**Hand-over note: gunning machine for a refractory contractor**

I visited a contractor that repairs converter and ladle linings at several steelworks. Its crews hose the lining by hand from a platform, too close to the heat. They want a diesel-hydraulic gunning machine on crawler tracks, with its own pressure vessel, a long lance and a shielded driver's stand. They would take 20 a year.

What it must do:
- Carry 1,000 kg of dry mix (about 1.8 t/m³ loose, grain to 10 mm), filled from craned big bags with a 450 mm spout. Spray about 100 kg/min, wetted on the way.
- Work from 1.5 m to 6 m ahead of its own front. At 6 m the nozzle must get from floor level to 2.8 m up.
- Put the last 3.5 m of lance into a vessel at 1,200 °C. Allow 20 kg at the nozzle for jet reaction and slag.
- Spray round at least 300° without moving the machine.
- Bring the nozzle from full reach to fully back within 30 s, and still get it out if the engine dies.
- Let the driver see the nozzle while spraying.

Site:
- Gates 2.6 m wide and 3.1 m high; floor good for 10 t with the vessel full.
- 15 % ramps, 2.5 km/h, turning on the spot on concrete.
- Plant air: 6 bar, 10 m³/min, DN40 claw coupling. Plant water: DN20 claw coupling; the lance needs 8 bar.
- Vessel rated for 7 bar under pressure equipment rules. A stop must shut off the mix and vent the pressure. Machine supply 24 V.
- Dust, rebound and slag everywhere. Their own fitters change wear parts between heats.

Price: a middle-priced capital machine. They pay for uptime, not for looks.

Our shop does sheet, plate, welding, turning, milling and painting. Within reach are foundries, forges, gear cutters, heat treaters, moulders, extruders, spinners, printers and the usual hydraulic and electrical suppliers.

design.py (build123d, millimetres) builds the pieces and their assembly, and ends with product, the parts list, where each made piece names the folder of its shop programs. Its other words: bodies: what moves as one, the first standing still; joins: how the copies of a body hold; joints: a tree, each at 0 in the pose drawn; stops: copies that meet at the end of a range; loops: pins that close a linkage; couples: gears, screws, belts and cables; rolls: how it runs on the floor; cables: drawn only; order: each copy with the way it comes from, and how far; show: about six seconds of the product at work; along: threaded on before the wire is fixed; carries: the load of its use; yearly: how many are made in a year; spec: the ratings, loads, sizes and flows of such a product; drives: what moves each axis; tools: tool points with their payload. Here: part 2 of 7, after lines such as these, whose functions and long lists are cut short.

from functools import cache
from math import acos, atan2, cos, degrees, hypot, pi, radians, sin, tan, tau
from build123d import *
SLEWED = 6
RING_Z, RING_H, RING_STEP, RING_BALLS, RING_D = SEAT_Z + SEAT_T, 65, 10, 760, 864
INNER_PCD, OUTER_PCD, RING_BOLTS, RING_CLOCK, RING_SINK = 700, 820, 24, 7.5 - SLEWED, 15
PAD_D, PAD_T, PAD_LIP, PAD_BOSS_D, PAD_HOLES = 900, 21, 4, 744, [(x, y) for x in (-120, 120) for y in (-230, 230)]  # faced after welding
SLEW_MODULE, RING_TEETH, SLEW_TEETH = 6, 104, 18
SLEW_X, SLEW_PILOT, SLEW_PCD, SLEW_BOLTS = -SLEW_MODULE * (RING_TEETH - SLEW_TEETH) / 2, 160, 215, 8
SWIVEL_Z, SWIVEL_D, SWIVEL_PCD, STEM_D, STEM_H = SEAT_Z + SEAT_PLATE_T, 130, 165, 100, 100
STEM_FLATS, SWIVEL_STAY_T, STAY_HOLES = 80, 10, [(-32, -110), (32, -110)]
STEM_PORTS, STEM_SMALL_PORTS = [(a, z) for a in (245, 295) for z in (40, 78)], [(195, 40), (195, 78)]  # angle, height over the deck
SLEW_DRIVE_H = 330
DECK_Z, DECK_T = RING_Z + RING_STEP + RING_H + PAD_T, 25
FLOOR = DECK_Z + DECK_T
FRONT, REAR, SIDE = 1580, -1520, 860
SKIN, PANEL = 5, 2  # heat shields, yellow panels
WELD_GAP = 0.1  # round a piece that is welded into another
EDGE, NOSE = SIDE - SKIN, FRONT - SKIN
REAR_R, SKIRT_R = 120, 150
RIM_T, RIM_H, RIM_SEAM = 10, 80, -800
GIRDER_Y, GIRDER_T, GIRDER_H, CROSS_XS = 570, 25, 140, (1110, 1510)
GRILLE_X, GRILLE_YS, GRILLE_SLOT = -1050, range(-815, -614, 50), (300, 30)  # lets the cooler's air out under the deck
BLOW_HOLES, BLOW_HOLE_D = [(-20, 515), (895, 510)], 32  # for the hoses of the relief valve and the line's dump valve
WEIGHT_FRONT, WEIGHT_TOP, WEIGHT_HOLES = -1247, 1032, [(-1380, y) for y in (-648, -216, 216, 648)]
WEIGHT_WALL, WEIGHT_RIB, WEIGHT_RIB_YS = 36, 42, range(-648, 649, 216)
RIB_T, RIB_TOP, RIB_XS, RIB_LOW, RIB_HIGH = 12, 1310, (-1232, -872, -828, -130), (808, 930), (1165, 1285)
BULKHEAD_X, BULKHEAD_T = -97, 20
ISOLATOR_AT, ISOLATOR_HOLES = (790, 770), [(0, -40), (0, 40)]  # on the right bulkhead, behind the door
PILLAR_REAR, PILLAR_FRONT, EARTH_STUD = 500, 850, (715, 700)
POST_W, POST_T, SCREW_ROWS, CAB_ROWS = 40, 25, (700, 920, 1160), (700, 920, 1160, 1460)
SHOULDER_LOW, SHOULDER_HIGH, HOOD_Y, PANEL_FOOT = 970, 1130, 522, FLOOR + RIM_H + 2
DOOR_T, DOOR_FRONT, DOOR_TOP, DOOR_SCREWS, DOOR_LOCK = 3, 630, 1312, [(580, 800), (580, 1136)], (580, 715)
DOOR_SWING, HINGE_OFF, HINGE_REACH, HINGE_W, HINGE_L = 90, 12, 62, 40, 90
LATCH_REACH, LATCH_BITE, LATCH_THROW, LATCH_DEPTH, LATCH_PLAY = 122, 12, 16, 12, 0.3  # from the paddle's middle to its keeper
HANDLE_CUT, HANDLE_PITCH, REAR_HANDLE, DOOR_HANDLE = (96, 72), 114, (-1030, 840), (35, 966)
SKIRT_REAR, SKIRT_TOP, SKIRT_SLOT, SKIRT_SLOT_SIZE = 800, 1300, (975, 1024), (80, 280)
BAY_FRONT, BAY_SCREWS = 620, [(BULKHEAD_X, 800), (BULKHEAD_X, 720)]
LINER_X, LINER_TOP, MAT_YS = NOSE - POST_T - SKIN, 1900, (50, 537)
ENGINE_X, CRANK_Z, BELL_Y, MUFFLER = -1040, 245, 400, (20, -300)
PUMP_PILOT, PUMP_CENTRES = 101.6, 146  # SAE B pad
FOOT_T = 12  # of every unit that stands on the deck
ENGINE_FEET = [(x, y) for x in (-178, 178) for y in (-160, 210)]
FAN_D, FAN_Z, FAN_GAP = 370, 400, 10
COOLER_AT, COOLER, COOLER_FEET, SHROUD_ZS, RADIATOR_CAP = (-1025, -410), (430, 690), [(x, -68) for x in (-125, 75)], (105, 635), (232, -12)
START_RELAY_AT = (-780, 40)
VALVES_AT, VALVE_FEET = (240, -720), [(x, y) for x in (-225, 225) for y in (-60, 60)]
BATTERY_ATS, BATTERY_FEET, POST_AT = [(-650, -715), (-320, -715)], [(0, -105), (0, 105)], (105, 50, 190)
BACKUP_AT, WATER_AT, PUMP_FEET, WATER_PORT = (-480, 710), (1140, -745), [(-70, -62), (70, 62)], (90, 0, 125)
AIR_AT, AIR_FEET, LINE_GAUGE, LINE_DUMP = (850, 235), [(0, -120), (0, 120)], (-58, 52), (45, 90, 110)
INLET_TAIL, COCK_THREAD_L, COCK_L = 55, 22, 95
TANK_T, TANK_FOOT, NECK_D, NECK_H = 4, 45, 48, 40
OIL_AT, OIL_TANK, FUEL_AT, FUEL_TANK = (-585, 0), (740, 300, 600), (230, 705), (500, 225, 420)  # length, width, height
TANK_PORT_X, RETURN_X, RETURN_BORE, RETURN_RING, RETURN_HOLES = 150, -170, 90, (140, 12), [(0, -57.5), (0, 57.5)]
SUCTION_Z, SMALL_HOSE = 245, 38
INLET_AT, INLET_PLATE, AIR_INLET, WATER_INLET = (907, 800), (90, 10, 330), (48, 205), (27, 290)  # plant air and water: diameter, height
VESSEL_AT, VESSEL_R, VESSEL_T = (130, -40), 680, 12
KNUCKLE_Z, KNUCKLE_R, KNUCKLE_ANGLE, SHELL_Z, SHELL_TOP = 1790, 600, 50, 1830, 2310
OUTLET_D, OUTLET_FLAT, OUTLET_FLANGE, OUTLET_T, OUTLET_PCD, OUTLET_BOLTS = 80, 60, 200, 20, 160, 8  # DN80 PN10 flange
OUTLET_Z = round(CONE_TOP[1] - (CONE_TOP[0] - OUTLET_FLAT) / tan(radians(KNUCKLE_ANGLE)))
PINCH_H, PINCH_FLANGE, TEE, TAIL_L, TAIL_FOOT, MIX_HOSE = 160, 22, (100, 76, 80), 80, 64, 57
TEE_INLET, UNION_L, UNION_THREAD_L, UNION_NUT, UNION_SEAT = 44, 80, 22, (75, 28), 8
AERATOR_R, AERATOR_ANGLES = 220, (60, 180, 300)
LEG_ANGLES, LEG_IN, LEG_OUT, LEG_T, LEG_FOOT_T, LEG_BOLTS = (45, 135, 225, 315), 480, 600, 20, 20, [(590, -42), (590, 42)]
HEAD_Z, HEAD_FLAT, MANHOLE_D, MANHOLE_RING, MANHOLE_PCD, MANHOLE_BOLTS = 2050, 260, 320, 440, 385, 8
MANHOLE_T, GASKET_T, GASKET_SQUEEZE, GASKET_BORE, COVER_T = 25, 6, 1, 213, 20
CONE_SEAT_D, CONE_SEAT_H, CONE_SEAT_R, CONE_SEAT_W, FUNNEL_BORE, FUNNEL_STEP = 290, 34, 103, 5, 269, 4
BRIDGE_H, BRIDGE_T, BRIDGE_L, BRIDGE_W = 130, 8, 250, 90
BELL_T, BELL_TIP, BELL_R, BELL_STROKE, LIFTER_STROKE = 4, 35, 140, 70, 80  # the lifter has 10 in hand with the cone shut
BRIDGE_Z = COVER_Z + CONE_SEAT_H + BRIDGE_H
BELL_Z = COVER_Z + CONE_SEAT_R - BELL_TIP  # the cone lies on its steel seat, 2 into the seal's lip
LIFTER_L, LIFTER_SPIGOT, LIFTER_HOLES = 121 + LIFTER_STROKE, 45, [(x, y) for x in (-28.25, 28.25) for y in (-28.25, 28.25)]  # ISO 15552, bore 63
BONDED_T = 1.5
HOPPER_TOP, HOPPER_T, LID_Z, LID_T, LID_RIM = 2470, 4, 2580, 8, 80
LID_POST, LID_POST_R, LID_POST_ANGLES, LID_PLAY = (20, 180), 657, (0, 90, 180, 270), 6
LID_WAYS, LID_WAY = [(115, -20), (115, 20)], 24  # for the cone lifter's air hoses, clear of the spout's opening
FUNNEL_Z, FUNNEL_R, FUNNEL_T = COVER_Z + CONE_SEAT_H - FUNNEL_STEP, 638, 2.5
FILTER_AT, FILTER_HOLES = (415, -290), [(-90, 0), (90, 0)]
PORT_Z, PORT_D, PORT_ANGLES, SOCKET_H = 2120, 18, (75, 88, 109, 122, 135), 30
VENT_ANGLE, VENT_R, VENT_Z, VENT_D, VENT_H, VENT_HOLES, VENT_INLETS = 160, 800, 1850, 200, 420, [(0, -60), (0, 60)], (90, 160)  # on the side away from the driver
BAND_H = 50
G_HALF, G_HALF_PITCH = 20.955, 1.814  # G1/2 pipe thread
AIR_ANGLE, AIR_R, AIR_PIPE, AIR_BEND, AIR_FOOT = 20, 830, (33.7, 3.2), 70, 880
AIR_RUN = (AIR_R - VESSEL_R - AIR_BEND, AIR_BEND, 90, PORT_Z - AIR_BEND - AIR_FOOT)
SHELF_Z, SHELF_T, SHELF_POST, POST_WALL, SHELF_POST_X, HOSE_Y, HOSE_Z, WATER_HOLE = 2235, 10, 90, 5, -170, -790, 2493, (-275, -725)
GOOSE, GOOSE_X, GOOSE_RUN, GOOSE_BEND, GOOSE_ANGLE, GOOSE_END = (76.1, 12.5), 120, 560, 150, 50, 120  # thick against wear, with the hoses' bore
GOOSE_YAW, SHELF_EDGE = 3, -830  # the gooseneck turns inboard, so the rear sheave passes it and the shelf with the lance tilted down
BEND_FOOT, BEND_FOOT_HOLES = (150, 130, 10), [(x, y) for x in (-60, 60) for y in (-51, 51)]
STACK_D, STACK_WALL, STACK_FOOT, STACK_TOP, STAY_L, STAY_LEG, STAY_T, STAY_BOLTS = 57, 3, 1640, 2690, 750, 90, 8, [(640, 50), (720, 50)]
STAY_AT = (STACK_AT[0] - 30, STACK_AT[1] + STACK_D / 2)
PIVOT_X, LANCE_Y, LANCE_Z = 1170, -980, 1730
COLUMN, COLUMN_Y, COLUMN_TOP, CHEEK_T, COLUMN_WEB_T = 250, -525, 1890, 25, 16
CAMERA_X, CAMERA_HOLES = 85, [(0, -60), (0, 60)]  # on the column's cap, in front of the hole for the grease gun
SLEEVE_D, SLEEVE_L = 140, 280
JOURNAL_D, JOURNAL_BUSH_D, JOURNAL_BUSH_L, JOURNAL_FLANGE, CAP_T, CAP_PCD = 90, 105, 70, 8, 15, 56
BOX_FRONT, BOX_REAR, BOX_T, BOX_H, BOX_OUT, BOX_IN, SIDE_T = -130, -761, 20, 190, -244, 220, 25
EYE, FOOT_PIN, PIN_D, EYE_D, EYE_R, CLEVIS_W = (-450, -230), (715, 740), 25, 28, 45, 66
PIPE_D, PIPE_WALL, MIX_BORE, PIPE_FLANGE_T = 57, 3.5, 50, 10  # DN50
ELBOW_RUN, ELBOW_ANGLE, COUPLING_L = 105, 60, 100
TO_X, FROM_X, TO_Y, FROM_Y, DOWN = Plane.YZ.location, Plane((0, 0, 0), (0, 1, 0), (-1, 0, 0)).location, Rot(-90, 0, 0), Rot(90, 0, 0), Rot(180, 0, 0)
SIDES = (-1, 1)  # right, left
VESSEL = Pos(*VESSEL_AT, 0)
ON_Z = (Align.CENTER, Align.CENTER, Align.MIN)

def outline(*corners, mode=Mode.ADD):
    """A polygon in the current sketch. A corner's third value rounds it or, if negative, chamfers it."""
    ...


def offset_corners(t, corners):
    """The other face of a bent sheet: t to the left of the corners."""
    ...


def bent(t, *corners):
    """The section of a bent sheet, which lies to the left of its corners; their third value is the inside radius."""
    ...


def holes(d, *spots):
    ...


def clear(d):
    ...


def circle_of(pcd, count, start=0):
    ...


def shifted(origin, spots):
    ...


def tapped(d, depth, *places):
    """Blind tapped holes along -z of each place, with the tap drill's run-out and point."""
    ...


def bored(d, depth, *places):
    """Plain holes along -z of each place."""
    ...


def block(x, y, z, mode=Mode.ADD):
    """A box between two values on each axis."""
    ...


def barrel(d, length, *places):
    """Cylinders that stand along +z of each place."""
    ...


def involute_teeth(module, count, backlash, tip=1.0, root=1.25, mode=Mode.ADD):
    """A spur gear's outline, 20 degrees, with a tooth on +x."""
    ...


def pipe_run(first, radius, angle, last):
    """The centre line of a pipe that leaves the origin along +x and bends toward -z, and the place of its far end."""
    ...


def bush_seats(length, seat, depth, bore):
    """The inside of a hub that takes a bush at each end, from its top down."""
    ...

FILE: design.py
# ---------------------------------------------------------------- slew

@cache
def make_slewing_ring_inner():
    race = RING_BALLS / 2 - 0.1
    with BuildPart() as part:
        with BuildSketch(Plane.XZ):
            outline((290, 0), (race, 0), (race, 28), (race + 9, 28), (race + 9, 46), (race, 46), (race, RING_H), (290, RING_H))
        revolve(axis=Axis.Z)
        with BuildSketch():
            involute_teeth(SLEW_MODULE, RING_TEETH, -0.3, tip=1.25, root=0.8)
        extrude(amount=RING_H, mode=Mode.SUBTRACT)
        with Locations(*(Pos(x, y, RING_H) for x, y in circle_of(INNER_PCD, RING_BOLTS, -SLEWED))):
            CounterBoreHole(clear(16) / 2, 13, RING_SINK, RING_H)
    return part.part


@cache
def make_slewing_ring_outer():
    race, top = RING_BALLS / 2, RING_STEP + RING_H
    with BuildPart() as part:
        with BuildSketch(Plane.XZ):
            outline((race, RING_STEP), (RING_D / 2, RING_STEP, -2), (RING_D / 2, top, -1), (race, top), (race, 46.1), (race + 9, 46.1), (race + 9, 27.9), (race, 27.9))
        revolve(axis=Axis.Z)
        bored(clear(16), RING_H, *(Pos(x, y, top) for x, y in circle_of(OUTER_PCD, RING_BOLTS, RING_CLOCK)))
    return part.part


@cache
def make_ring_pad(faced=True):
    """Welded under the deck. The ring's seat, its pilot and the slew drive's bore are then cut in one set-up, which fixes the mesh."""
    with BuildPart() as part:
        with BuildSketch():
            Circle(PAD_D / 2)
            holes(STEM_D + 4)
            holes(SLEW_PILOT + 0.05 if faced else SLEW_PILOT - 3, (SLEW_X, 0))
            holes(16, *circle_of(OUTER_PCD, RING_BOLTS, RING_CLOCK))
            holes(9, *PAD_HOLES)
        extrude(amount=-PAD_T - PAD_LIP)
        if faced:
            with BuildSketch(Plane.XY.offset(-PAD_T)):
                Circle(RING_D / 2 + 0.05)
                holes(PAD_BOSS_D)
            extrude(amount=-PAD_LIP, mode=Mode.SUBTRACT)
    return part.part


@cache
def make_slew_drive_case():
    with BuildPart() as part:
        with BuildSketch(Plane.XZ):
            outline((30.1, -DECK_T - PAD_T), (SLEW_PILOT / 2, -DECK_T - PAD_T, -1), (SLEW_PILOT / 2, 0), (122, 0), (122, 18), (88, 18), (88, 190, -8), (70, 190), (70, SLEW_DRIVE_H, -8), (0, SLEW_DRIVE_H), (0, 80.2), (40.1, 80.2), (40.1, 59.8), (30.1, 59.8))
        revolve(axis=Axis.Z)
        block((-45, 45), (-92, -60), (240, 320))
        bored(G_HALF, 18, Pos(0, 0, SLEW_DRIVE_H))
        bored(clear(12), 18, *(Pos(x, y, 18) for x, y in circle_of(SLEW_PCD, SLEW_BOLTS)))
    return part.part


@cache
def make_slew_drive_pinion():
    foot = RING_Z + 6 - FLOOR
    with BuildPart() as part:
        with BuildSketch(Plane.XY.offset(foot)):
            involute_teeth(SLEW_MODULE, SLEW_TEETH, 0.3)
        extrude(amount=62)
        barrel(60, 80 - foot, Pos(0, 0, foot))
        barrel(80, 20, Pos(0, 0, 60))
    return part.part


@cache
def make_encoder():
    """Screws into a motor's sensor port and reads the magnet on its shaft; it keeps its count with the power off."""
    return instrument((40, 22))


@cache
def make_centre_swivel_body():
    with BuildPart() as part:
        with BuildSketch(Plane.XZ):
            outline((0, -220), (SWIVEL_D / 2, -220, -4), (SWIVEL_D / 2, 0), (100, 0), (100, 15), (SWIVEL_D / 2, 15), (SWIVEL_D / 2, 45), (35.1, 45), (35.1, -179.8), (42.1, -179.8), (42.1, -200.2), (0, -200.2))
        revolve(axis=Axis.Z)
        bored(clear(12), 15, *(Pos(x, y, 15) for x, y in circle_of(SWIVEL_PCD, 4)))
    return part.part


def stem_port(angle, height):
    return radial(angle, STEM_D / 2, FLOOR + height)


@cache
def make_centre_swivel_stem():
    """Stands over the deck with four G1/2 ports for travel, and two G1/4 for drain and speed change."""
    deck = FLOOR - SWIVEL_Z
    with BuildPart() as part:
        with BuildSketch(Plane.XZ):
            outline((0, -200), (42, -200), (42, -180), (35, -180), (35, 45.2), (STEM_D / 2, 45.2), (STEM_D / 2, deck + STEM_H, -2), (0, deck + STEM_H))
        revolve(axis=Axis.Z)
        for s in SIDES:
            block(sorted((s * STEM_FLATS / 2, s * STEM_D)), (-STEM_D, STEM_D), (deck - 2, deck + SWIVEL_STAY_T + 2), Mode.SUBTRACT)
        for d, ports in ((G_HALF, STEM_PORTS), (13, STEM_SMALL_PORTS)):
            bored(d, 18, *(Pos(0, 0, -SWIVEL_Z) * stem_port(*port) for port in ports))
    return part.part


@cache
def make_swivel_stay():
    """A fork that takes the swivel's stem round with the deck by its flats."""
    jaw = STEM_FLATS / 2 + 0.3
    with BuildPart() as part:
        with BuildSketch():
            outline((-68, -130, 15), (68, -130, 15), (68, 40, 10), (jaw, 40, -4), (jaw, -56, 10), (-jaw, -56, 10), (-jaw, 40, -4), (-68, 40, 10))
            holes(clear(10), *STAY_HOLES)
        extrude(amount=SWIVEL_STAY_T)
    return part.part


# ---------------------------------------------------------------- deck

def tank_feet(size):
    return [(x * (size[0] / 2 + TANK_FOOT - 18), y * (size[1] / 2 - 40)) for x in SIDES for y in SIDES]


def vessel_bolts():
    return [tuple((VESSEL * Rot(0, 0, a) * Pos(x, y, 0)).position)[:2] for a in LEG_ANGLES for x, y in LEG_BOLTS]


def unit_bolts():
    """Where the units of the power pack are bolted to the deck, M12."""
    return {"engine": shifted((ENGINE_X, 0), ENGINE_FEET), "cooler": shifted(COOLER_AT, COOLER_FEET), "valves": shifted(VALVES_AT, VALVE_FEET),
            "batteries": [s for at in BATTERY_ATS for s in shifted(at, BATTERY_FEET)], "pumps": shifted(BACKUP_AT, PUMP_FEET) + shifted(WATER_AT, PUMP_FEET), "air": shifted(AIR_AT, AIR_FEET)}


def tank_bolts():
    return shifted(OIL_AT, [(y, x) for x, y in tank_feet(OIL_TANK)]) + shifted(FUEL_AT, tank_feet(FUEL_TANK))


@cache
def make_deck_plate():
    with BuildPart() as part:
        with BuildSketch():
            outline((REAR, -EDGE, REAR_R), (NOSE, -EDGE, SKIRT_R - SKIN), (NOSE, EDGE, 8), (REAR, EDGE, REAR_R))
            holes(STEM_D + 4)
            holes(SLEW_PILOT + 4, (SLEW_X, 0))
            holes(clear(20), *WEIGHT_HOLES)
            holes(16, *vessel_bolts())
            holes(12, *shifted((SLEW_X, 0), circle_of(SLEW_PCD, SLEW_BOLTS)), *sum(unit_bolts().values(), []))
            holes(10, *STAY_HOLES, *tank_bolts())
            holes(clear(20), *circle_of(OUTER_PCD, RING_BOLTS, RING_CLOCK))  # the tap runs out here, so the pad's threads go right through
            holes(6, *shifted(START_RELAY_AT, ISOLATOR_HOLES))
            holes(BLOW_HOLE_D, *BLOW_HOLES)
            with Locations(*((GRILLE_X, y) for y in GRILLE_YS)):
                SlotOverall(*GRILLE_SLOT, mode=Mode.SUBTRACT)
        extrude(amount=DECK_T)
    return part.part


@cache
def make_rear_rim():
    leg = RIM_SEAM - REAR
    with BuildPart() as part:
        with BuildSketch():
            bent(RIM_T, (leg, EDGE), (0, EDGE, REAR_R - RIM_T), (0, -EDGE, REAR_R - RIM_T), (leg, -EDGE))
        extrude(amount=RIM_H)
    return part.part


@cache
def make_side_rim():
    with BuildPart() as part:
        Box(PILLAR_REAR - RIM_SEAM - 2, RIM_T, RIM_H, align=(Align.MIN, Align.CENTER, Align.MIN))
    return part.part


def girder(length, *ways):
    with BuildPart() as part:
        with BuildSketch(Plane.XZ):
            Rectangle(length, GIRDER_H, align=Align.MIN)
            with Locations(*((x, GIRDER_H / 2) for x in ways)):
                SlotOverall(130, 64, mode=Mode.SUBTRACT)  # hose ways
        extrude(amount=GIRDER_T / 2, both=True)
    return part.part


@cache
def make_right_girder():
    return girder(PIVOT_X - COLUMN / 2 - WEIGHT_FRONT - 5, 700, 1400)


@cache
def make_left_girder():
    return girder(LINER_X - WEIGHT_FRONT - 7, 700, 1400)


@cache
def make_cross_girder():
    return girder(GIRDER_Y - GIRDER_T / 2 - COLUMN_Y - COLUMN / 2, 300, 600)


def shoulder_line():
    """The outside of the yellow side panels, from the foot to the hood."""
    return [(SIDE, PANEL_FOOT), (SIDE, SHOULDER_LOW, 30), (HOOD_Y, SHOULDER_HIGH, 16)]


@cache
def make_side_rib():
    """Portal that carries the side panels and the hood."""
    foot, knee, neck, _ = offset_corners(PANEL, [*shoulder_line(), (HOOD_Y, RIB_TOP)])
    rim = EDGE - RIM_T
    with BuildPart() as part:
        with BuildSketch(Plane.YZ):
            outline((rim - 36, FLOOR), (rim, FLOOR), (rim, PANEL_FOOT), foot[:2], (*knee[:2], 31), neck[:2], (neck[0], RIB_TOP, 5), (neck[0] - 40, RIB_TOP, 5),
                    (neck[0] - 40, FLOOR), (neck[0], FLOOR), (neck[0], 1010, 30), (rim - 36, 900, 30))
        extrude(amount=RIB_T / 2, both=True)
        tapped(6, 15, *(Pos(0, foot[0], z) * TO_Y for z in RIB_LOW), *(Pos(0, neck[0], z) * TO_Y for z in RIB_HIGH))
    return part.part


@cache
def make_door_bulkhead():
    top, rim, girder_out = SKIRT_TOP - SKIN, EDGE - RIM_T, GIRDER_Y + GIRDER_T / 2 + 0.5
    with BuildPart() as part:
        with BuildSketch(Plane.YZ):
            outline((girder_out, FLOOR), (rim, FLOOR), (rim, PANEL_FOOT), (EDGE, PANEL_FOOT), (EDGE, top), (HOOD_Y, top), (HOOD_Y, FLOOR + GIRDER_H + 1), (girder_out, FLOOR + GIRDER_H + 1))
            holes(130, (700, 900))  # hose way
            with Locations((EDGE - LATCH_DEPTH - 13, DOOR_HANDLE[1])):
                RectangleRounded(26, 30, 2, mode=Mode.SUBTRACT)  # keeper of the door's latch
            holes(6, *shifted(ISOLATOR_AT, ISOLATOR_HOLES))
        extrude(amount=BULKHEAD_T / 2, both=True)
        tapped(6, 15, *(Pos(0, y, top) for _, y in BAY_SCREWS))
    return part.part


@cache
def make_side_pillar():
    with BuildPart() as part:
        with BuildSketch(Plane.XZ):
            outline((PILLAR_REAR, FLOOR), (PILLAR_FRONT, FLOOR), (PILLAR_FRONT, SKIRT_TOP - SKIN, 5), (PILLAR_REAR, SKIRT_TOP - SKIN, 5))
            holes(8, EARTH_STUD, *((SKIRT_REAR + 25, z) for z in SCREW_ROWS))
            with Locations(*((DOOR_FRONT + HINGE_OFF - 38, z) for _, z in DOOR_SCREWS)):
                RectangleRounded(96, HINGE_W + 4, 2, mode=Mode.SUBTRACT)  # room for the hinges' leaves
            with Locations((DOOR_LOCK[0] + 7, DOOR_LOCK[1])):
                SlotOverall(48, 30, mode=Mode.SUBTRACT)
        extrude(amount=RIM_T / 2, both=True)
    return part.part


def post(top, rows):
    with BuildPart() as part:
        Box(POST_T, POST_W, top - FLOOR, align=(Align.MAX, Align.CENTER, Align.MIN))
        bored(8, POST_T, *(Pos(0, 0, z - FLOOR) * TO_X for z in rows))
    return part.part


@cache
def make_skirt_post():
    return post(SKIRT_TOP - SKIN, SCREW_ROWS)


@cache
def make_cab_post():
    return post(LINER_TOP, CAB_ROWS)


@cache
def make_slot_channel():
    """Closes the foothold in the skirt from behind."""
    rear, front = PILLAR_FRONT - SKIRT_SLOT[0], SKIRT_SLOT_SIZE[0] / 2 + 12
    with BuildPart() as part:
        with BuildSketch():
            bent(SKIN, (front, 0), (front, 34, 5), (rear, 34, 5), (rear, 0))
        extrude(amount=SKIRT_TOP - SKIN - FLOOR)
    return part.part


def weight_form(inset):
    """The counterweight's drafted outside, or its inside so far within."""
    side, rear, shoulder, top = SIDE - inset, REAR - 15 - WEIGHT_FRONT + inset, SHOULDER_LOW - FLOOR - 40 - inset / 2, WEIGHT_TOP - FLOOR - 1 - inset
    with BuildPart() as part:
        with BuildSketch(Plane.XY.offset(PANEL_FOOT - FLOOR)):
            outline((-inset, -side, 20), (-inset, side, 20), (rear, side, REAR_R + 10 - inset), (rear, -side, REAR_R + 10 - inset))
        extrude(amount=WEIGHT_TOP - PANEL_FOOT, taper=1.5)
        with BuildSketch(Plane.YZ.offset(10)):
            outline((-side - 20, 0), (side + 20, 0), (side + 20, shoulder), (side - 90 + inset / 2, top, 120 - inset), (90 - side - inset / 2, top, 120 - inset), (-side - 20, shoulder))
        extrude(amount=-400, mode=Mode.INTERSECT)
    return part.part


@cache
def make_counterweight(drilled=True):
    """Grey iron, ribbed and open underneath. It parts at the edge that lies over the rim, and four of its ribs run on down as feet."""
    parting, top, middle = PANEL_FOOT - FLOOR, WEIGHT_TOP - FLOOR, WEIGHT_HOLES[0][0] - WEIGHT_FRONT
    foot, root, head = (WEIGHT_RIB / 2 + z * tan(radians(1)) for z in (0, parting, top))
    with BuildPart() as pockets:
        add(weight_form(WEIGHT_WALL))
        with BuildSketch(Plane.YZ):
            with Locations(*((y, 0) for y in WEIGHT_RIB_YS)):
                outline((-foot, 0), (foot, 0), (head, top), (-head, top))
        extrude(amount=-400, mode=Mode.SUBTRACT)
        fillet([e for f in pockets.faces().filter_by(lambda f: abs(f.normal_at().Y) > 0.99 and abs(f.center().Y) < 700) for e in f.edges() if e.center().Z > parting + 1], 6)
    with BuildPart() as part:
        add(weight_form(0))
        add(pockets.part, mode=Mode.SUBTRACT)
        with BuildSketch(Plane.XY.offset(parting)):
            with Locations(*((middle, y) for _, y in WEIGHT_HOLES)):
                RectangleRounded(180, 2 * root, 10)
        extrude(amount=-parting, taper=1)
        if drilled:
            tapped(20, 40, *(Pos(middle, y, 0) * DOWN for _, y in WEIGHT_HOLES))
    return part.part


@cache
def make_column_cheek():
    half, top = COLUMN / 2, COLUMN_TOP - FLOOR
    with BuildPart() as part:
        with BuildSketch(Plane.XZ):
            outline((-half - 150, 0), (half + 150, 0), (half + 150, 40), (half, 560, 200), (half, top), (-half, top), (-half, 560, 200), (-half - 150, 40))
            holes(SLEEVE_D + 2 * WELD_GAP, (0, LANCE_Z - FLOOR))
        extrude(amount=CHEEK_T / 2, both=True)
    return part.part


@cache
def make_column_web():
    with BuildPart() as part:
        with BuildSketch(Plane.YZ):
            Rectangle(COLUMN - 2 * CHEEK_T, COLUMN_TOP - FLOOR, align=(Align.CENTER, Align.MIN))
            holes(20, (60, 40))  # drain
        extrude(amount=COLUMN_WEB_T / 2, both=True)
    return part.part


@cache
def make_column_cap():
    with BuildPart() as part:
        with BuildSketch():
            RectangleRounded(COLUMN - 12, COLUMN - 12, 6)
            holes(36)  # for the grease gun
            holes(6, *shifted((CAMERA_X, 0), CAMERA_HOLES))
        extrude(amount=10)
    return part.part


@cache
def make_trunnion_sleeve():
    r, end = SLEEVE_D / 2, SLEEVE_L / 2
    with BuildPart() as part:
        with BuildSketch(Plane.XZ):
            outline((r, -end, -1.5), (r, end, -1.5), *bush_seats(SLEEVE_L, JOURNAL_BUSH_D, JOURNAL_BUSH_L + 2, 98))
        revolve(axis=Axis.Z)
        bored(8, r - 45, radial(270, r, 0))
    return part.part


@cache
def make_journal_bush():
    """Of the tilt axis and of the tail swivel."""
    seat = JOURNAL_BUSH_D / 2 + 0.05
    with BuildPart() as part:
        with BuildSketch(Plane.XZ):
            outline((JOURNAL_D / 2, -JOURNAL_BUSH_L, -1), (seat, -JOURNAL_BUSH_L, -1), (seat, 0), (62, 0), (62, JOURNAL_FLANGE, -0.5), (JOURNAL_D / 2, JOURNAL_FLANGE, -1))
        revolve(axis=Axis.Z)
    return part.part


@cache
def make_ram_lug():
    rise = FOOT_PIN[1] - FLOOR
    with BuildPart() as part:
        with BuildSketch(Plane.XZ):
            outline((-90, -rise), (90, -rise), (30, EYE_R - 5, 35), (-30, EYE_R - 5, 35))
            holes(EYE_D)
        extrude(amount=SIDE_T / 2, both=True)
    return part.part


@cache
def make_eye_bush():
    return ring(EYE_D + 0.04, PIN_D, SIDE_T)


@cache
def make_grease_nipple():
    with BuildPart() as part:
        barrel(8, 6, DOWN)
        with BuildSketch():
            RegularPolygon(4.5, 6, major_radius=False)
        extrude(amount=4)
        barrel(6.5, 6, Pos(0, 0, 4))
    return part.part

# ---------------------------------------------------------------- power pack

@cache
def make_engine():
    """Four cylinders in line along y, with fan, starter, alternator, air cleaner, silencer and rubber feet."""
    with BuildPart() as part:
        with BuildSketch(Plane.XZ.offset(230)):
            outline((-95, 40, 20), (95, 40, 20), (150, 170), (150, 330), (115, 400), (115, 610, 10), (70, 610), (70, 690, 25), (-70, 690, 25), (-70, 610), (-115, 610, 10), (-115, 400), (-150, 330), (-150, 170))
        extrude(amount=-520)
        barrel(380, BELL_Y - 290, Pos(0, 290, CRANK_Z) * TO_Y)
        barrel(130, 80, Pos(0, -230, FAN_Z) * FROM_Y)
        barrel(FAN_D, 30, Pos(0, -300, FAN_Z) * FROM_Y)
        barrel(110, 200, Pos(175, -100, 330) * TO_Y)
        barrel(130, 150, Pos(165, -130, 520) * TO_Y)
        barrel(150, 300, Pos(-140, -130, 740) * TO_Y)
        barrel(60, 130, Pos(-100, 100, 590))
        barrel(170, 480, Pos(MUFFLER[0], MUFFLER[1] - 60, 850) * TO_Y)
        barrel(60, 130, Pos(MUFFLER[0], 40, 660))
        barrel(STACK_D - 2 * STACK_WALL - 1, STACK_FOOT + 50 - FLOOR - 850, Pos(*MUFFLER, 850))
        for x, y in ENGINE_FEET:
            block(sorted((x / 2, x * 1.12)), (y - 40, y + 40), (0, FOOT_T))
            block(sorted((x / 2, x * 0.8)), (y - 40, y + 40), (0, 170))
        bored(clear(12), FOOT_T, *(Pos(x, y, FOOT_T) for x, y in ENGINE_FEET))
        bored(PUMP_PILOT, 12, Pos(0, BELL_Y, CRANK_Z) * TO_Y)
        tapped(12, 22, *(Pos(s * PUMP_CENTRES / 2, BELL_Y, CRANK_Z) * TO_Y for s in SIDES))
    return part.part


@cache
def make_main_pump():
    with BuildPart() as part:
        with BuildSketch():
            SlotOverall(PUMP_CENTRES + 30, 60)
            Circle(62)
            holes(clear(12), (-PUMP_CENTRES / 2, 0), (PUMP_CENTRES / 2, 0))
        extrude(amount=15)
        with BuildSketch(Plane.XY.offset(15)):
            RectangleRounded(116, 160, 35)
        extrude(amount=190)
        barrel(95, 80, Pos(0, 0, 205))
        barrel(PUMP_PILOT - 0.1, 10, DOWN)
    return part.part


@cache
def make_cooler():
    """The fan stands two thirds in the ring of its shroud, and blows outward through the core."""
    half, top, fan = COOLER[0] / 2, COOLER[1], Pos(ENGINE_X - COOLER_AT[0], 60, FAN_Z) * TO_Y
    low, high = SHROUD_ZS
    with BuildPart() as part:
        block((-half, half), (-45, 30), (0, top))
        with Locations((0, -45, (low + high) / 2)):
            with GridLocations(26, 1, 15, 1):
                Box(14, 10, high - low, mode=Mode.SUBTRACT)
        block((-half, half), (30, 80), SHROUD_ZS)
        barrel(FAN_D + 2 * (FAN_GAP + PANEL), 40, fan)
        block((PANEL - half, half - PANEL), (30, 80 - PANEL), (low + PANEL, high - PANEL), Mode.SUBTRACT)
        bored(FAN_D + 2 * FAN_GAP, 40, fan * DOWN)
        block((half, RADIATOR_CAP[0] + 23), (-32, 8), (top - 40, top))
        barrel(45, 30, Pos(*RADIATOR_CAP, top))
        for x, y in COOLER_FEET:
            block((x - 30, x + 30), (y - 22, -45), (0, FOOT_T))
        bored(clear(12), FOOT_T, *(Pos(x, y, FOOT_T) for x, y in COOLER_FEET))
    return part.part


@cache
def make_valve_bank():
    """Seven sections, each with two coils."""
    with BuildPart() as part:
        block((-245, 245), (-80, 80), (0, FOOT_T))
        block((-200, 200), (-55, 55), (FOOT_T, 150))
        with Locations((0, 0, 90)):
            with GridLocations(52, 1, 7, 1):
                Cylinder(21, 200, rotation=(90, 0, 0))
        barrel(24, 25, *(Pos(x, y, 150) for x in range(-156, 157, 52) for y in (-25, 25)))
        bored(clear(12), FOOT_T, *(Pos(x, y, FOOT_T) for x, y in VALVE_FEET))
    return part.part


@cache
def make_battery():
    """Size L3, in its hold-down tray."""
    with BuildPart() as part:
        block((-139, 139), (-87, 87), (0, 190))
        block((-40, 40), (-122, 122), (0, FOOT_T))
        barrel(18, 20, *(Pos(s * POST_AT[0], *POST_AT[1:]) for s in SIDES))
        bored(clear(12), FOOT_T, *(Pos(x, y, FOOT_T) for x, y in BATTERY_FEET))
    return part.part


@cache
def make_battery_switch():
    """Just inside the right door, which opens without tools."""
    with BuildPart() as part:
        block((-30, 30), (-30, 30), (0, 45))
        block((-12, 12), (-50, 50), (0, 6))
        barrel(36, 10, Pos(0, 0, 45))
        block((-6, 6), (-28, 28), (55, 70))
        bored(clear(6), 6, *(Pos(x, y, 6) for x, y in ISOLATOR_HOLES))
    return part.part


@cache
def make_start_relay():
    """Feeds the starter's solenoid from the starter's own battery stud, through its fuse."""
    with BuildPart() as part:
        block((-20, 20), (-25, 25), (0, 60))
        block((-12, 12), (-50, 50), (0, 6))
        bored(clear(6), 6, *(Pos(x, y, 6) for x, y in ISOLATOR_HOLES))
    return part.part


def motor_pump(motor_d, head):
    with BuildPart() as part:
        block((-95, 95), (-78, 78), (0, FOOT_T))
        block((-50, 50), (-30, 30), (FOOT_T, 50))
        barrel(motor_d, 190, Pos(-140, 0, 85) * TO_X)
        block((50, 50 + head), (-40, 40), (45, 125))
        bored(clear(12), FOOT_T, *(Pos(x, y, FOOT_T) for x, y in PUMP_FEET))
    return part.part


@cache
def make_backup_pump():
    return motor_pump(96, 110)


@cache
def make_water_pump():
    with BuildPart() as part:
        add(motor_pump(90, 80))
        bored(G_HALF, 18, Pos(WATER_PORT))
    return part.part


@cache
def make_water_valve():
    """Shut unless its coil is fed, so the mains cannot flood the mix hose."""
    return instrument((34, 40), (44, 45))


def line_ports():
    """On the air manifold: of the line's gauge, and of its dump valve."""
    return [Pos(*LINE_GAUGE, AIR_FOOT + 25 - FLOOR), Pos(LINE_DUMP) * TO_Y]


@cache
def make_air_manifold():
    """Separator, regulator, and solenoid valves for top pressure, conveying air, booster and aerators, and the filling cone. Two ports lie on the line's side of the conveying air's check valve."""
    port = (VESSEL * Rot(0, 0, AIR_ANGLE) * Pos(AIR_R, 0, 0)).position - Vector(*AIR_AT)
    with BuildPart() as part:
        block((-50, 50), (-140, 140), (0, FOOT_T))
        block((-90, 95), (-90, 90), (FOOT_T, AIR_FOOT + 25 - FLOOR))
        barrel(70, 110, Pos(-45, -40, 240))
        barrel(60, 70, Pos(-50, 90, 195) * TO_Y)  # DN40 inlet
        bored(G_HALF, 18, *line_ports())
        bored(AIR_PIPE[0] + 0.3, 26, Pos(port.X, port.Y, AIR_FOOT + 25 - FLOOR))
        bored(clear(12), FOOT_T, *(Pos(x, y, FOOT_T) for x, y in AIR_FEET))
    return part.part


@cache
def make_inlet_plate():
    width, t, height = INLET_PLATE
    with BuildPart() as part:
        with BuildSketch(Plane.XZ):
            outline((-width / 2, 0), (width / 2, 0), (width / 2, height, 30), (-width / 2, height, 30))
            for d, z in (AIR_INLET, WATER_INLET):
                holes(d + 2 * WELD_GAP, (0, z))
            holes(20, (0, 130))  # for the air hose's safety rope
        extrude(amount=t / 2, both=True)
    return part.part


def inlet(d):
    """A claw coupling toward +z, its tail toward -z."""
    with BuildPart() as part:
        with BuildSketch(Plane.XZ):
            outline((d / 2 - 5, -INLET_TAIL), (d / 2, -INLET_TAIL, -2), (d / 2, 20), (d / 2 + 12, 20), (d / 2 + 12, 52, -3), (d / 2 - 5, 52))
        revolve(axis=Axis.Z)
    return part.part


@cache
def make_air_inlet():
    return inlet(AIR_INLET[0])


@cache
def make_air_cock():
    """Shuts off the plant's air by hand and bleeds the machine's side; it takes a padlock."""
    r = AIR_INLET[0] / 2
    with BuildPart() as part:
        with BuildSketch(Plane.XZ):
            outline((r - 5, 0), (r, 0), (r, COCK_THREAD_L), (30, COCK_THREAD_L), (30, 0), (37, -10), (37, -55), (r + 2, -65), (r + 2, -COCK_L), (r - 5, -COCK_L))
        revolve(axis=Axis.Z)
        barrel(22, 22, Pos(30, 0, -32) * TO_X)
        block((52, 56), (-11, 11), (-122, -21))
    return part.part


@cache
def make_water_inlet():
    return inlet(WATER_INLET[0])


def tank_hood(size, *ports):
    """Top, ends and feet of a tank; ports: further holes, each a diameter and a place."""
    end, top = size[0] / 2, size[2]
    with BuildPart() as part:
        with BuildSketch(Plane.XZ):
            bent(TANK_T, (-end - TANK_FOOT, 0), (TANK_T - end, 0, 5), (TANK_T - end, top - TANK_T, 5), (end - TANK_T, top - TANK_T, 5), (end - TANK_T, 0, 5), (end + TANK_FOOT, 0))
        extrude(amount=size[1] / 2, both=True)
        bored(NECK_D - 10, TANK_T, Pos(0, 0, top))
        for d, place in ((PORT_D, Pos(TANK_PORT_X, 0, top)), *ports):
            bored(d, TANK_T, place)
        bored(clear(10), TANK_T, *(Pos(x, y, TANK_T) for x, y in tank_feet(size)))
    return part.part


def tank_side(size):
    end, top = size[0] / 2 - TANK_T, size[2] - TANK_T
    with BuildPart() as part:
        with BuildSketch(Plane.XZ):
            outline((-end, 10), (end, 10), (end, top, 5), (-end, top, 5))
        extrude(amount=TANK_T / 2, both=True)
    return part.part


def tank_floor(size):
    with BuildPart() as part:
        Box(size[0] - 2 * TANK_T, size[1] - 4 * TANK_T, TANK_T, align=ON_Z)
    return part.part


@cache
def make_oil_tank_hood():
    return tank_hood(OIL_TANK, (RETURN_BORE, Pos(RETURN_X, 0, OIL_TANK[2])), (SMALL_HOSE - 7, Pos(OIL_TANK[0] / 2, 0, SUCTION_Z) * TO_X))


@cache
def make_oil_tank_side():
    return tank_side(OIL_TANK)


@cache
def make_oil_tank_floor():
    return tank_floor(OIL_TANK)


@cache
def make_fuel_tank_hood():
    return tank_hood(FUEL_TANK)


@cache
def make_fuel_tank_side():
    return tank_side(FUEL_TANK)


@cache
def make_fuel_tank_floor():
    return tank_floor(FUEL_TANK)


@cache
def make_return_ring():
    with BuildPart() as part:
        with BuildSketch():
            Circle(RETURN_RING[0] / 2)
            holes(RETURN_BORE)
            holes(8, *RETURN_HOLES)
        extrude(amount=RETURN_RING[1])
    return part.part


@cache
def make_return_filter():
    """Its bowl ends under the oil's surface."""
    with BuildPart() as part:
        with BuildSketch(Plane.XZ):
            outline((0, -230), (RETURN_BORE / 2 - 1, -230, 8), (RETURN_BORE / 2 - 1, 0), (68, 0), (68, 10), (44, 10), (44, 75, -6), (0, 75))
        revolve(axis=Axis.Z)
        bored(clear(8), 10, *(Pos(x, y, 10) for x, y in RETURN_HOLES))
    return part.part


@cache
def make_dip_pipe():
    with BuildPart() as part:
        add(instrument((22, 25)))
        barrel(12, 390, DOWN)
    return part.part


@cache
def make_filler_neck():
    """M48 x 2 for the cap."""
    with BuildPart() as part:
        with BuildSketch(Plane.XZ):
            outline((NECK_D / 2 - 5, 0), (28, 0), (28, 14), (NECK_D / 2 - 1.5, 14), (NECK_D / 2 - 1.5, 19), (NECK_D / 2, 19), (NECK_D / 2, NECK_H, -1.5), (NECK_D / 2 - 5, NECK_H))
        revolve(axis=Axis.Z)
    return part.part


@cache
def make_filler_cap():
    with BuildPart() as part:
        with BuildSketch(Plane.XZ):
            outline((0, 0), (NECK_D / 2, 0), (NECK_D / 2, -18), (35, -18), (35, 22, 8), (0, 22))
        revolve(axis=Axis.Z)
    return part.part


@cache
def make_weld_socket():
    """G1/2 inside."""
    with BuildPart() as part:
        with BuildSketch(Plane.XZ):
            outline((G_HALF / 2, 0), (20, 0), (20, SOCKET_H), (G_HALF / 2, SOCKET_H))
        revolve(axis=Axis.Z)
    return part.part


# ---------------------------------------------------------------- vessel

def radial(angle, r, z):
    """A place on a cylinder about z, whose own z points outward."""
    return Rot(0, 0, angle) * Pos(r, 0, z) * TO_X


def ring(outside, bore, height):
    with BuildPart() as part:
        with BuildSketch():
            Circle(outside / 2)
            holes(bore)
        extrude(amount=height)
    return part.part


def pipe(size, *run):
    path, _ = pipe_run(*run)
    with BuildPart() as part:
        with BuildSketch(Plane.YZ):
            Circle(size[0] / 2)
            holes(size[0] - 2 * size[1])
        sweep(path=path)
    return part.part


def aerator_ports():
    """On the outside of the vessel's cone, from its outlet."""
    rise = (AERATOR_R - OUTLET_FLAT) / tan(radians(KNUCKLE_ANGLE))
    return [Rot(0, 0, a) * Pos(AERATOR_R, 0, rise) * Rot(0, 90 + KNUCKLE_ANGLE, 0) for a in AERATOR_ANGLES]


@cache
def make_vessel_bottom(drilled=True):
    """Cone with a wide knuckle."""
    corner = KNUCKLE_Z - KNUCKLE_R * tan(radians(KNUCKLE_ANGLE / 2)) - OUTLET_Z
    with BuildPart() as part:
        with BuildSketch(Plane.XZ):
            bent(VESSEL_T, (OUTLET_D / 2, 0), (OUTLET_FLAT, 0, 30), (VESSEL_R, corner, KNUCKLE_R - VESSEL_T), (VESSEL_R, SHELL_Z - OUTLET_Z))
        revolve(axis=Axis.Z)
        if drilled:
            bored(PORT_D, VESSEL_T + 2, *aerator_ports())
    return part.part


@cache
def make_vessel_shell():
    with BuildPart() as part:
        add(ring(2 * VESSEL_R, 2 * (VESSEL_R - VESSEL_T), SHELL_TOP - SHELL_Z))
        bored(PORT_D, 20, *(radial(a, VESSEL_R, PORT_Z - SHELL_Z) for a in (AIR_ANGLE, *PORT_ANGLES)))
    return part.part


@cache
def make_vessel_head():
    """Hangs inside the shell, under the filling funnel."""
    rim = VESSEL_R - VESSEL_T - WELD_GAP
    with BuildPart() as part:
        with BuildSketch(Plane.XZ):
            bent(VESSEL_T, (MANHOLE_D / 2, 0), (HEAD_FLAT, 0, 40), (rim, 150, 100), (rim, SHELL_TOP - HEAD_Z - 15))
        revolve(axis=Axis.Z)
    return part.part


@cache
def make_vessel_leg():
    foot = FLOOR + LEG_FOOT_T
    with BuildPart() as part:
        with BuildSketch(Plane.XZ):
            outline((LEG_IN, 0), (LEG_OUT, 0), (LEG_OUT, KNUCKLE_Z - foot), (LEG_IN, KNUCKLE_Z - foot))
            holes(2 * (KNUCKLE_R + WELD_GAP), (VESSEL_R - KNUCKLE_R, KNUCKLE_Z - foot))
        extrude(amount=LEG_T / 2, both=True)
    return part.part


@cache
def make_vessel_foot():
    with BuildPart() as part:
        with BuildSketch():
            with Locations(((LEG_IN + LEG_OUT) / 2, 0)):
                RectangleRounded(LEG_OUT - LEG_IN + 50, 136, 20)
            holes(clear(16), *LEG_BOLTS)
        extrude(amount=LEG_FOOT_T)
    return part.part


def outlet_holes():
    return circle_of(OUTLET_PCD, OUTLET_BOLTS, 180 / OUTLET_BOLTS)


@cache
def make_outlet_flange():
    with BuildPart() as part:
        with BuildSketch():
            Circle(OUTLET_FLANGE / 2)
            holes(OUTLET_D)
            holes(16, *outlet_holes())
        extrude(amount=OUTLET_T)
    return part.part


@cache
def make_tee_flange():
    """Leads the mix from the valve's bore into the tee without a ledge."""
    with BuildPart() as part:
        with BuildSketch(Plane.XZ):
            outline((TEE_INLET / 2, 0), (OUTLET_FLANGE / 2, 0, -1), (OUTLET_FLANGE / 2, OUTLET_T, -1), (OUTLET_D / 2, OUTLET_T), (TEE_INLET / 2, 4))
        revolve(axis=Axis.Z)
        bored(16, OUTLET_T, *(Pos(x, y, OUTLET_T) for x, y in outlet_holes()))
    return part.part


@cache
def make_pinch_valve():
    """Doses the mix by its positioner. Its spring shuts it against 7 bar when air or current fails. The ends of its sleeve are the flanges' gaskets."""
    bore, rim, top = OUTLET_D / 2, OUTLET_FLANGE / 2, PINCH_H - PINCH_FLANGE
    with BuildPart() as part:
        with BuildSketch(Plane.XZ):
            outline((bore, 0), (rim, 0), (rim, PINCH_FLANGE), (55, PINCH_FLANGE), (62, PINCH_H / 2, 80), (55, top), (rim, top), (rim, PINCH_H), (bore, PINCH_H))
        revolve(axis=Axis.Z)
        block((52, 250), (-14, 14), (PINCH_H / 2 - 45, PINCH_H / 2 + 45))
        barrel(160, 220, Pos(250, 0, PINCH_H / 2) * TO_X)
        block((320, 420), (-35, 35), (PINCH_H - 10, PINCH_H + 50))
        bored(clear(16), PINCH_FLANGE, *(Pos(x, y, z) for x, y in outlet_holes() for z in (PINCH_FLANGE, PINCH_H)))
    return part.part


@cache
def make_outlet_tee():
    """Conveying air runs through along x and takes the mix with it."""
    with BuildPart() as part:
        Box(*TEE)
        bored(MIX_BORE, TEE[0], Pos(TEE[0] / 2, 0, 0) * TO_X)
        bored(TEE_INLET, TEE[2] / 2, Pos(0, 0, TEE[2] / 2))
    return part.part


@cache
def make_union_nipple():
    """Welded on; M64 x 2 for the nut of a hose tail."""
    r, neck = TAIL_FOOT / 2, UNION_L - UNION_THREAD_L
    with BuildPart() as part:
        with BuildSketch(Plane.XZ):
            outline((MIX_BORE / 2, 0), (r, 0), (r, neck - 5), (r - 1.5, neck - 5), (r - 1.5, neck), (r, neck), (r, UNION_L, -1.5), (MIX_BORE / 2, UNION_L))
        revolve(axis=Axis.Z)
    return part.part


def hose_tail(bore):
    """For a hose of this bore, which is crimped on at the bench; its swivel nut lies under z = 0."""
    r = bore / 2
    with BuildPart() as part:
        with BuildSketch(Plane.XY.offset(-UNION_NUT[1])):
            RegularPolygon(UNION_NUT[0] / 2, 6, major_radius=False)
            holes(TAIL_FOOT)
        extrude(amount=UNION_NUT[1])
        with BuildSketch(Plane.XZ):
            outline((r - 3.5, -UNION_SEAT), (TAIL_FOOT / 2, -UNION_SEAT), (TAIL_FOOT / 2, 20), (r, 20), (r, TAIL_L - 16), (r + 1.5, TAIL_L - 16), (r + 1.5, TAIL_L - 10), (r - 1, TAIL_L), (r - 3.5, TAIL_L))
        revolve(axis=Axis.Z)
    return part.part


def ferrule(hose):
    """Crimped on a hose of this outside diameter, and on the foot of its tail."""
    with BuildPart() as part:
        with BuildSketch(Plane.XZ):
            outline((TAIL_FOOT / 2, 12), (max(hose, TAIL_FOOT) / 2 + 3, 12), (max(hose, TAIL_FOOT) / 2 + 3, 24), (hose / 2 + 3, 32), (hose / 2 + 3, TAIL_L), (hose / 2, TAIL_L), (hose / 2, 20), (TAIL_FOOT / 2, 20))
        revolve(axis=Axis.Z)
    return part.part


@cache
def make_hose_tail():
    return hose_tail(MIX_HOSE)


@cache
def make_small_hose_tail():
    return hose_tail(SMALL_HOSE)


@cache
def make_ferrule():
    return ferrule(76)


@cache
def make_small_ferrule():
    return ferrule(52)


@cache
def make_manhole_ring():
    with BuildPart() as part:
        with BuildSketch():
            Circle(MANHOLE_RING / 2)
            holes(MANHOLE_D)
            holes(16, *circle_of(MANHOLE_PCD, MANHOLE_BOLTS))
        extrude(amount=MANHOLE_T)
    return part.part


@cache
def make_cone_seal():
    """Gasket of the manhole; its inner lip, backed by the seat, seals on the filling cone."""
    with BuildPart() as part:
        with BuildSketch():
            Circle(MANHOLE_RING / 2)
            holes(GASKET_BORE)
            holes(clear(16), *circle_of(MANHOLE_PCD, MANHOLE_BOLTS))
        extrude(amount=GASKET_T)
    return part.part


@cache
def make_manhole_cover():
    with BuildPart() as part:
        with BuildSketch():
            Circle(MANHOLE_RING / 2)
            holes(CONE_SEAT_D + 2 * WELD_GAP)
            holes(clear(16), *circle_of(MANHOLE_PCD, MANHOLE_BOLTS))
        extrude(amount=COVER_T)
    return part.part


@cache
def make_cone_seat():
    """Welded into the cover. It takes the 24 kN that 7 bar put on the cone, and carries the funnel."""
    throat, ledge, spigot = CONE_SEAT_R - CONE_SEAT_W, CONE_SEAT_H - FUNNEL_STEP, FUNNEL_BORE / 2 - 0.5
    with BuildPart() as part:
        with BuildSketch(Plane.XZ):
            outline((CONE_SEAT_R, 0), (CONE_SEAT_D / 2, 0, -1), (CONE_SEAT_D / 2, ledge), (spigot, ledge), (spigot, CONE_SEAT_H, -0.5), (BRIDGE_L / 2 - BRIDGE_T - 2, CONE_SEAT_H), (throat, CONE_SEAT_W + 4), (throat, CONE_SEAT_W))
        revolve(axis=Axis.Z)
    return part.part


@cache
def make_filling_funnel():
    """Runs at 42 degrees from the lid down to the cone's seat, so it empties, and keeps the dust from the slot under the lid. It lifts out for the manhole."""
    with BuildPart() as part:
        with BuildSketch(Plane.XZ):
            bent(FUNNEL_T, (FUNNEL_BORE / 2, 0), (CONE_SEAT_D / 2 + 2, 0, 10), (FUNNEL_R, LID_Z - LID_T - FUNNEL_T - FUNNEL_Z))
        revolve(axis=Axis.Z)
    return part.part


@cache
def make_cone_bridge():
    with BuildPart() as part:
        with BuildSketch(Plane.XZ):
            bent(BRIDGE_T, (BRIDGE_L / 2, -BRIDGE_H), (BRIDGE_L / 2, 0, 16), (-BRIDGE_L / 2, 0, 16), (-BRIDGE_L / 2, -BRIDGE_H))
        extrude(amount=BRIDGE_W / 2, both=True)
        bored(LIFTER_SPIGOT + 0.6, BRIDGE_T, Pos())
        bored(clear(8), BRIDGE_T, *(Pos(x, y, 0) for x, y in LIFTER_HOLES))
    return part.part


@cache
def make_filling_cone():
    """Shuts the vessel from inside, where the pressure holds it on its seat."""
    with BuildPart() as part:
        with BuildSketch(Plane.XZ):
            bent(BELL_T, (clear(12) / 2, 0), (BELL_TIP, 0, 12), (BELL_R, BELL_R - BELL_TIP))
        revolve(axis=Axis.Z)
    return part.part


@cache
def make_bonded_seal():
    """Under the head of the cone's bolt."""
    return ring(19, 12.7, BONDED_T)


@cache
def make_cone_lifter_barrel():
    with BuildPart() as part:
        with BuildSketch():
            RectangleRounded(78, 78, 8)
        extrude(amount=LIFTER_L)
        barrel(LIFTER_SPIGOT, 20, DOWN)
        with BuildSketch(Plane.XZ):
            outline((0, -20), (10.1, -20), (10.1, 30), (31.5, 30), (31.5, LIFTER_STROKE + 50), (0, LIFTER_STROKE + 50))
        revolve(axis=Axis.Z, mode=Mode.SUBTRACT)
        tapped(8, 16, *(Pos(x, y, 0) * DOWN for x, y in LIFTER_HOLES))
    return part.part


@cache
def make_cone_lifter_rod():
    end = BELL_Z - BRIDGE_Z
    with BuildPart() as part:
        barrel(20, BELL_STROKE + 30 - end, Pos(0, 0, end))
        barrel(62.8, 20, Pos(0, 0, BELL_STROKE + 30))
        tapped(12, 24, Pos(0, 0, end) * DOWN)
    return part.part


@cache
def make_hopper_ring():
    return ring(2 * VESSEL_R, 2 * (VESSEL_R - HOPPER_T), HOPPER_TOP - SHELL_TOP)


@cache
def make_lid_rim():
    return ring(2 * VESSEL_R, 2 * (VESSEL_R - HOPPER_T), LID_RIM)


@cache
def make_vessel_band():
    """Covers the seam between the shell and the hopper. It is pulled tight round them before its own seam is closed."""
    return ring(2 * (VESSEL_R + WELD_GAP + HOPPER_T), 2 * (VESSEL_R + WELD_GAP), BAND_H)


@cache
def make_lid_post():
    """Its head stands back from the lid's rolled rim, and leads it on. Tacked in place with the lid bolted on."""
    (t, length), foot, head = LID_POST, VESSEL_R - HOPPER_T - 2 * WELD_GAP - LID_POST_R, VESSEL_R - HOPPER_T - LID_PLAY - LID_POST_R
    with BuildPart() as part:
        with BuildSketch(Plane.XZ):
            outline((-head, 0), (-head, -length), (foot, -length), (foot, -LID_RIM - 15), (head, -LID_RIM), (head, 0, -4))
        extrude(amount=t / 2, both=True)
        tapped(10, 20, Pos())
    return part.part


@cache
def make_hopper_lid():
    with BuildPart() as part:
        with BuildSketch():
            Circle(VESSEL_R - HOPPER_T - WELD_GAP)
            holes(520, (-120, 250))  # for the spout of a big bag
            holes(LID_WAY, *LID_WAYS)
            holes(130, FILTER_AT)
            holes(clear(8), *shifted(FILTER_AT, FILTER_HOLES))
            holes(clear(10), *circle_of(2 * LID_POST_R, len(LID_POST_ANGLES)))
            holes(8, *shifted((STAY_AT[0] - VESSEL_AT[0], STAY_AT[1] - VESSEL_AT[1]), STAY_BOLTS))
        extrude(amount=LID_T)
    return part.part


@cache
def make_dust_filter():
    with BuildPart() as part:
        with BuildSketch(Plane.XZ):
            outline((62, 0), (122, 0), (112, 108, 35), (0, 112), (0, 95), (62, 95))
        revolve(axis=Axis.Z)
        tapped(8, 16, *(Pos(x, y, 0) * DOWN for x, y in FILTER_HOLES))
    return part.part


def vent_inlets():
    return [radial(300, VENT_D / 2, z) for z in VENT_INLETS]


@cache
def make_vent_filter():
    """The vessel blows down through it; the dust falls into the bin at its foot, and clean air leaves under its cap."""
    r = VENT_D / 2
    with BuildPart() as part:
        with BuildSketch(Plane.XZ):
            outline((0, 0), (r, 0, -3), (r, VENT_H - 60), (r - 25, VENT_H - 60), (r - 25, VENT_H - 25), (r, VENT_H - 25), (r, VENT_H, 12), (0, VENT_H))
        revolve(axis=Axis.Z)
        tapped(8, 16, *(Pos(x, y, 0) * DOWN for x, y in VENT_HOLES))
    return part.part


@cache
def make_vent_shelf():
    front, half = VENT_R + VENT_D / 2, VENT_D / 2
    with BuildPart() as part:
        with BuildSketch():
            outline((VESSEL_R - 30, -half), (front, -half, 40), (front, half, 40), (VESSEL_R - 30, half))
            holes(2 * (VESSEL_R + WELD_GAP))
            holes(clear(8), *shifted((VENT_R, 0), VENT_HOLES))
        extrude(amount=SHELF_T)
    return part.part


@cache
def make_air_pipe():
    """Top pressure, from the manifold to the vessel."""
    return pipe(AIR_PIPE, *AIR_RUN)


def instrument(*bodies):
    """A fitting with a G1/2 stem and a hexagon, and above them cylinders (d, height)."""
    with BuildPart() as part:
        barrel(G_HALF, 16, DOWN)
        with BuildSketch():
            RegularPolygon(13.5, 6, major_radius=False)
        extrude(amount=12)
        for k, (d, height) in enumerate(bodies):
            barrel(d, height, Pos(0, 0, 12 + sum(h for _, h in bodies[:k])))
    return part.part


@cache
def make_relief_valve():
    return instrument((38, 50), (28, 30))


@cache
def make_vent_valve():
    """Lets the pressure off before the vessel is filled."""
    with BuildPart() as part:
        add(instrument((32, 45), (40, 40)))
        block((-8, 8), (14, 30), (26, 42))
        block((-8, 95), (27, 30), (26, 42))
    return part.part


@cache
def make_dump_valve():
    """Open unless its coil is fed: at a stop one vents the vessel, and one the gunning line."""
    return instrument((36, 40), (46, 45))


@cache
def make_aerator():
    """Keeps the mix flowing on the vessel's cone."""
    return instrument((24, 22))


@cache
def make_pressure_gauge():
    return instrument((14, 14), (100, 40))


@cache
def make_pressure_sensor():
    return instrument((24, 55))


@cache
def make_hose_shelf():
    with BuildPart() as part:
        with BuildSketch():
            outline((-335, SHELF_EDGE, 20), (30, SHELF_EDGE, 20), (30, -500), (-335, -500))
            holes(2 * (VESSEL_R + WELD_GAP), VESSEL_AT)
            holes(90, WATER_HOLE)
        extrude(amount=SHELF_T)
    return part.part


@cache
def make_hose_post():
    with BuildPart() as part:
        with BuildSketch():
            RectangleRounded(SHELF_POST, SHELF_POST, 2 * POST_WALL)
            RectangleRounded(SHELF_POST - 2 * POST_WALL, SHELF_POST - 2 * POST_WALL, POST_WALL, mode=Mode.SUBTRACT)
        extrude(amount=HOSE_Z - GOOSE[0] / 2 - 2 * BEND_FOOT[2] - SHELF_Z - SHELF_T)
    return part.part


@cache
def make_bend_foot():
    """One on the post, one under the gooseneck, which unbolts when it is worn."""
    with BuildPart() as part:
        with BuildSketch():
            RectangleRounded(*BEND_FOOT[:2], 12)
            holes(clear(10), *BEND_FOOT_HOLES)
            holes(20)
        extrude(amount=BEND_FOOT[2])
    return part.part


@cache
def make_gooseneck():
    """Hands the mix from the riser hose to the lance hose."""
    return pipe(GOOSE, GOOSE_RUN, GOOSE_BEND, GOOSE_ANGLE, GOOSE_END)


@cache
def make_hose_coupling():
    with BuildPart() as part:
        with BuildSketch(Plane.XZ):
            outline((GOOSE[0] / 2 + 0.1, -30), (52, -30, -3), (52, 0), (58, 0), (58, 25), (52, 25), (52, COUPLING_L, -4), (MIX_BORE / 2, COUPLING_L), (MIX_BORE / 2, 0), (GOOSE[0] / 2 + 0.1, 0))
        revolve(axis=Axis.Z)
    return part.part


@cache
def make_booster_coupling():
    """Takes in more air where the mix turns over at the top of its rise."""
    with BuildPart() as part:
        add(make_hose_coupling())
        barrel(30, 26, radial(270, 40, 55))
    return part.part


@cache
def make_exhaust_stack():
    return ring(STACK_D, STACK_D - 2 * STACK_WALL, STACK_TOP - STACK_FOOT)


@cache
def make_stack_stay():
    with BuildPart() as part:
        with BuildSketch(Plane.YZ):
            outline((0, 0), (STAY_LEG, 0), (STAY_LEG, STAY_T), (STAY_T, STAY_T), (STAY_T, STAY_LEG), (0, STAY_LEG))
        extrude(amount=STAY_L)
        bored(clear(8), STAY_T, *(Pos(x, y, STAY_T) for x, y in STAY_BOLTS))
    return part.part
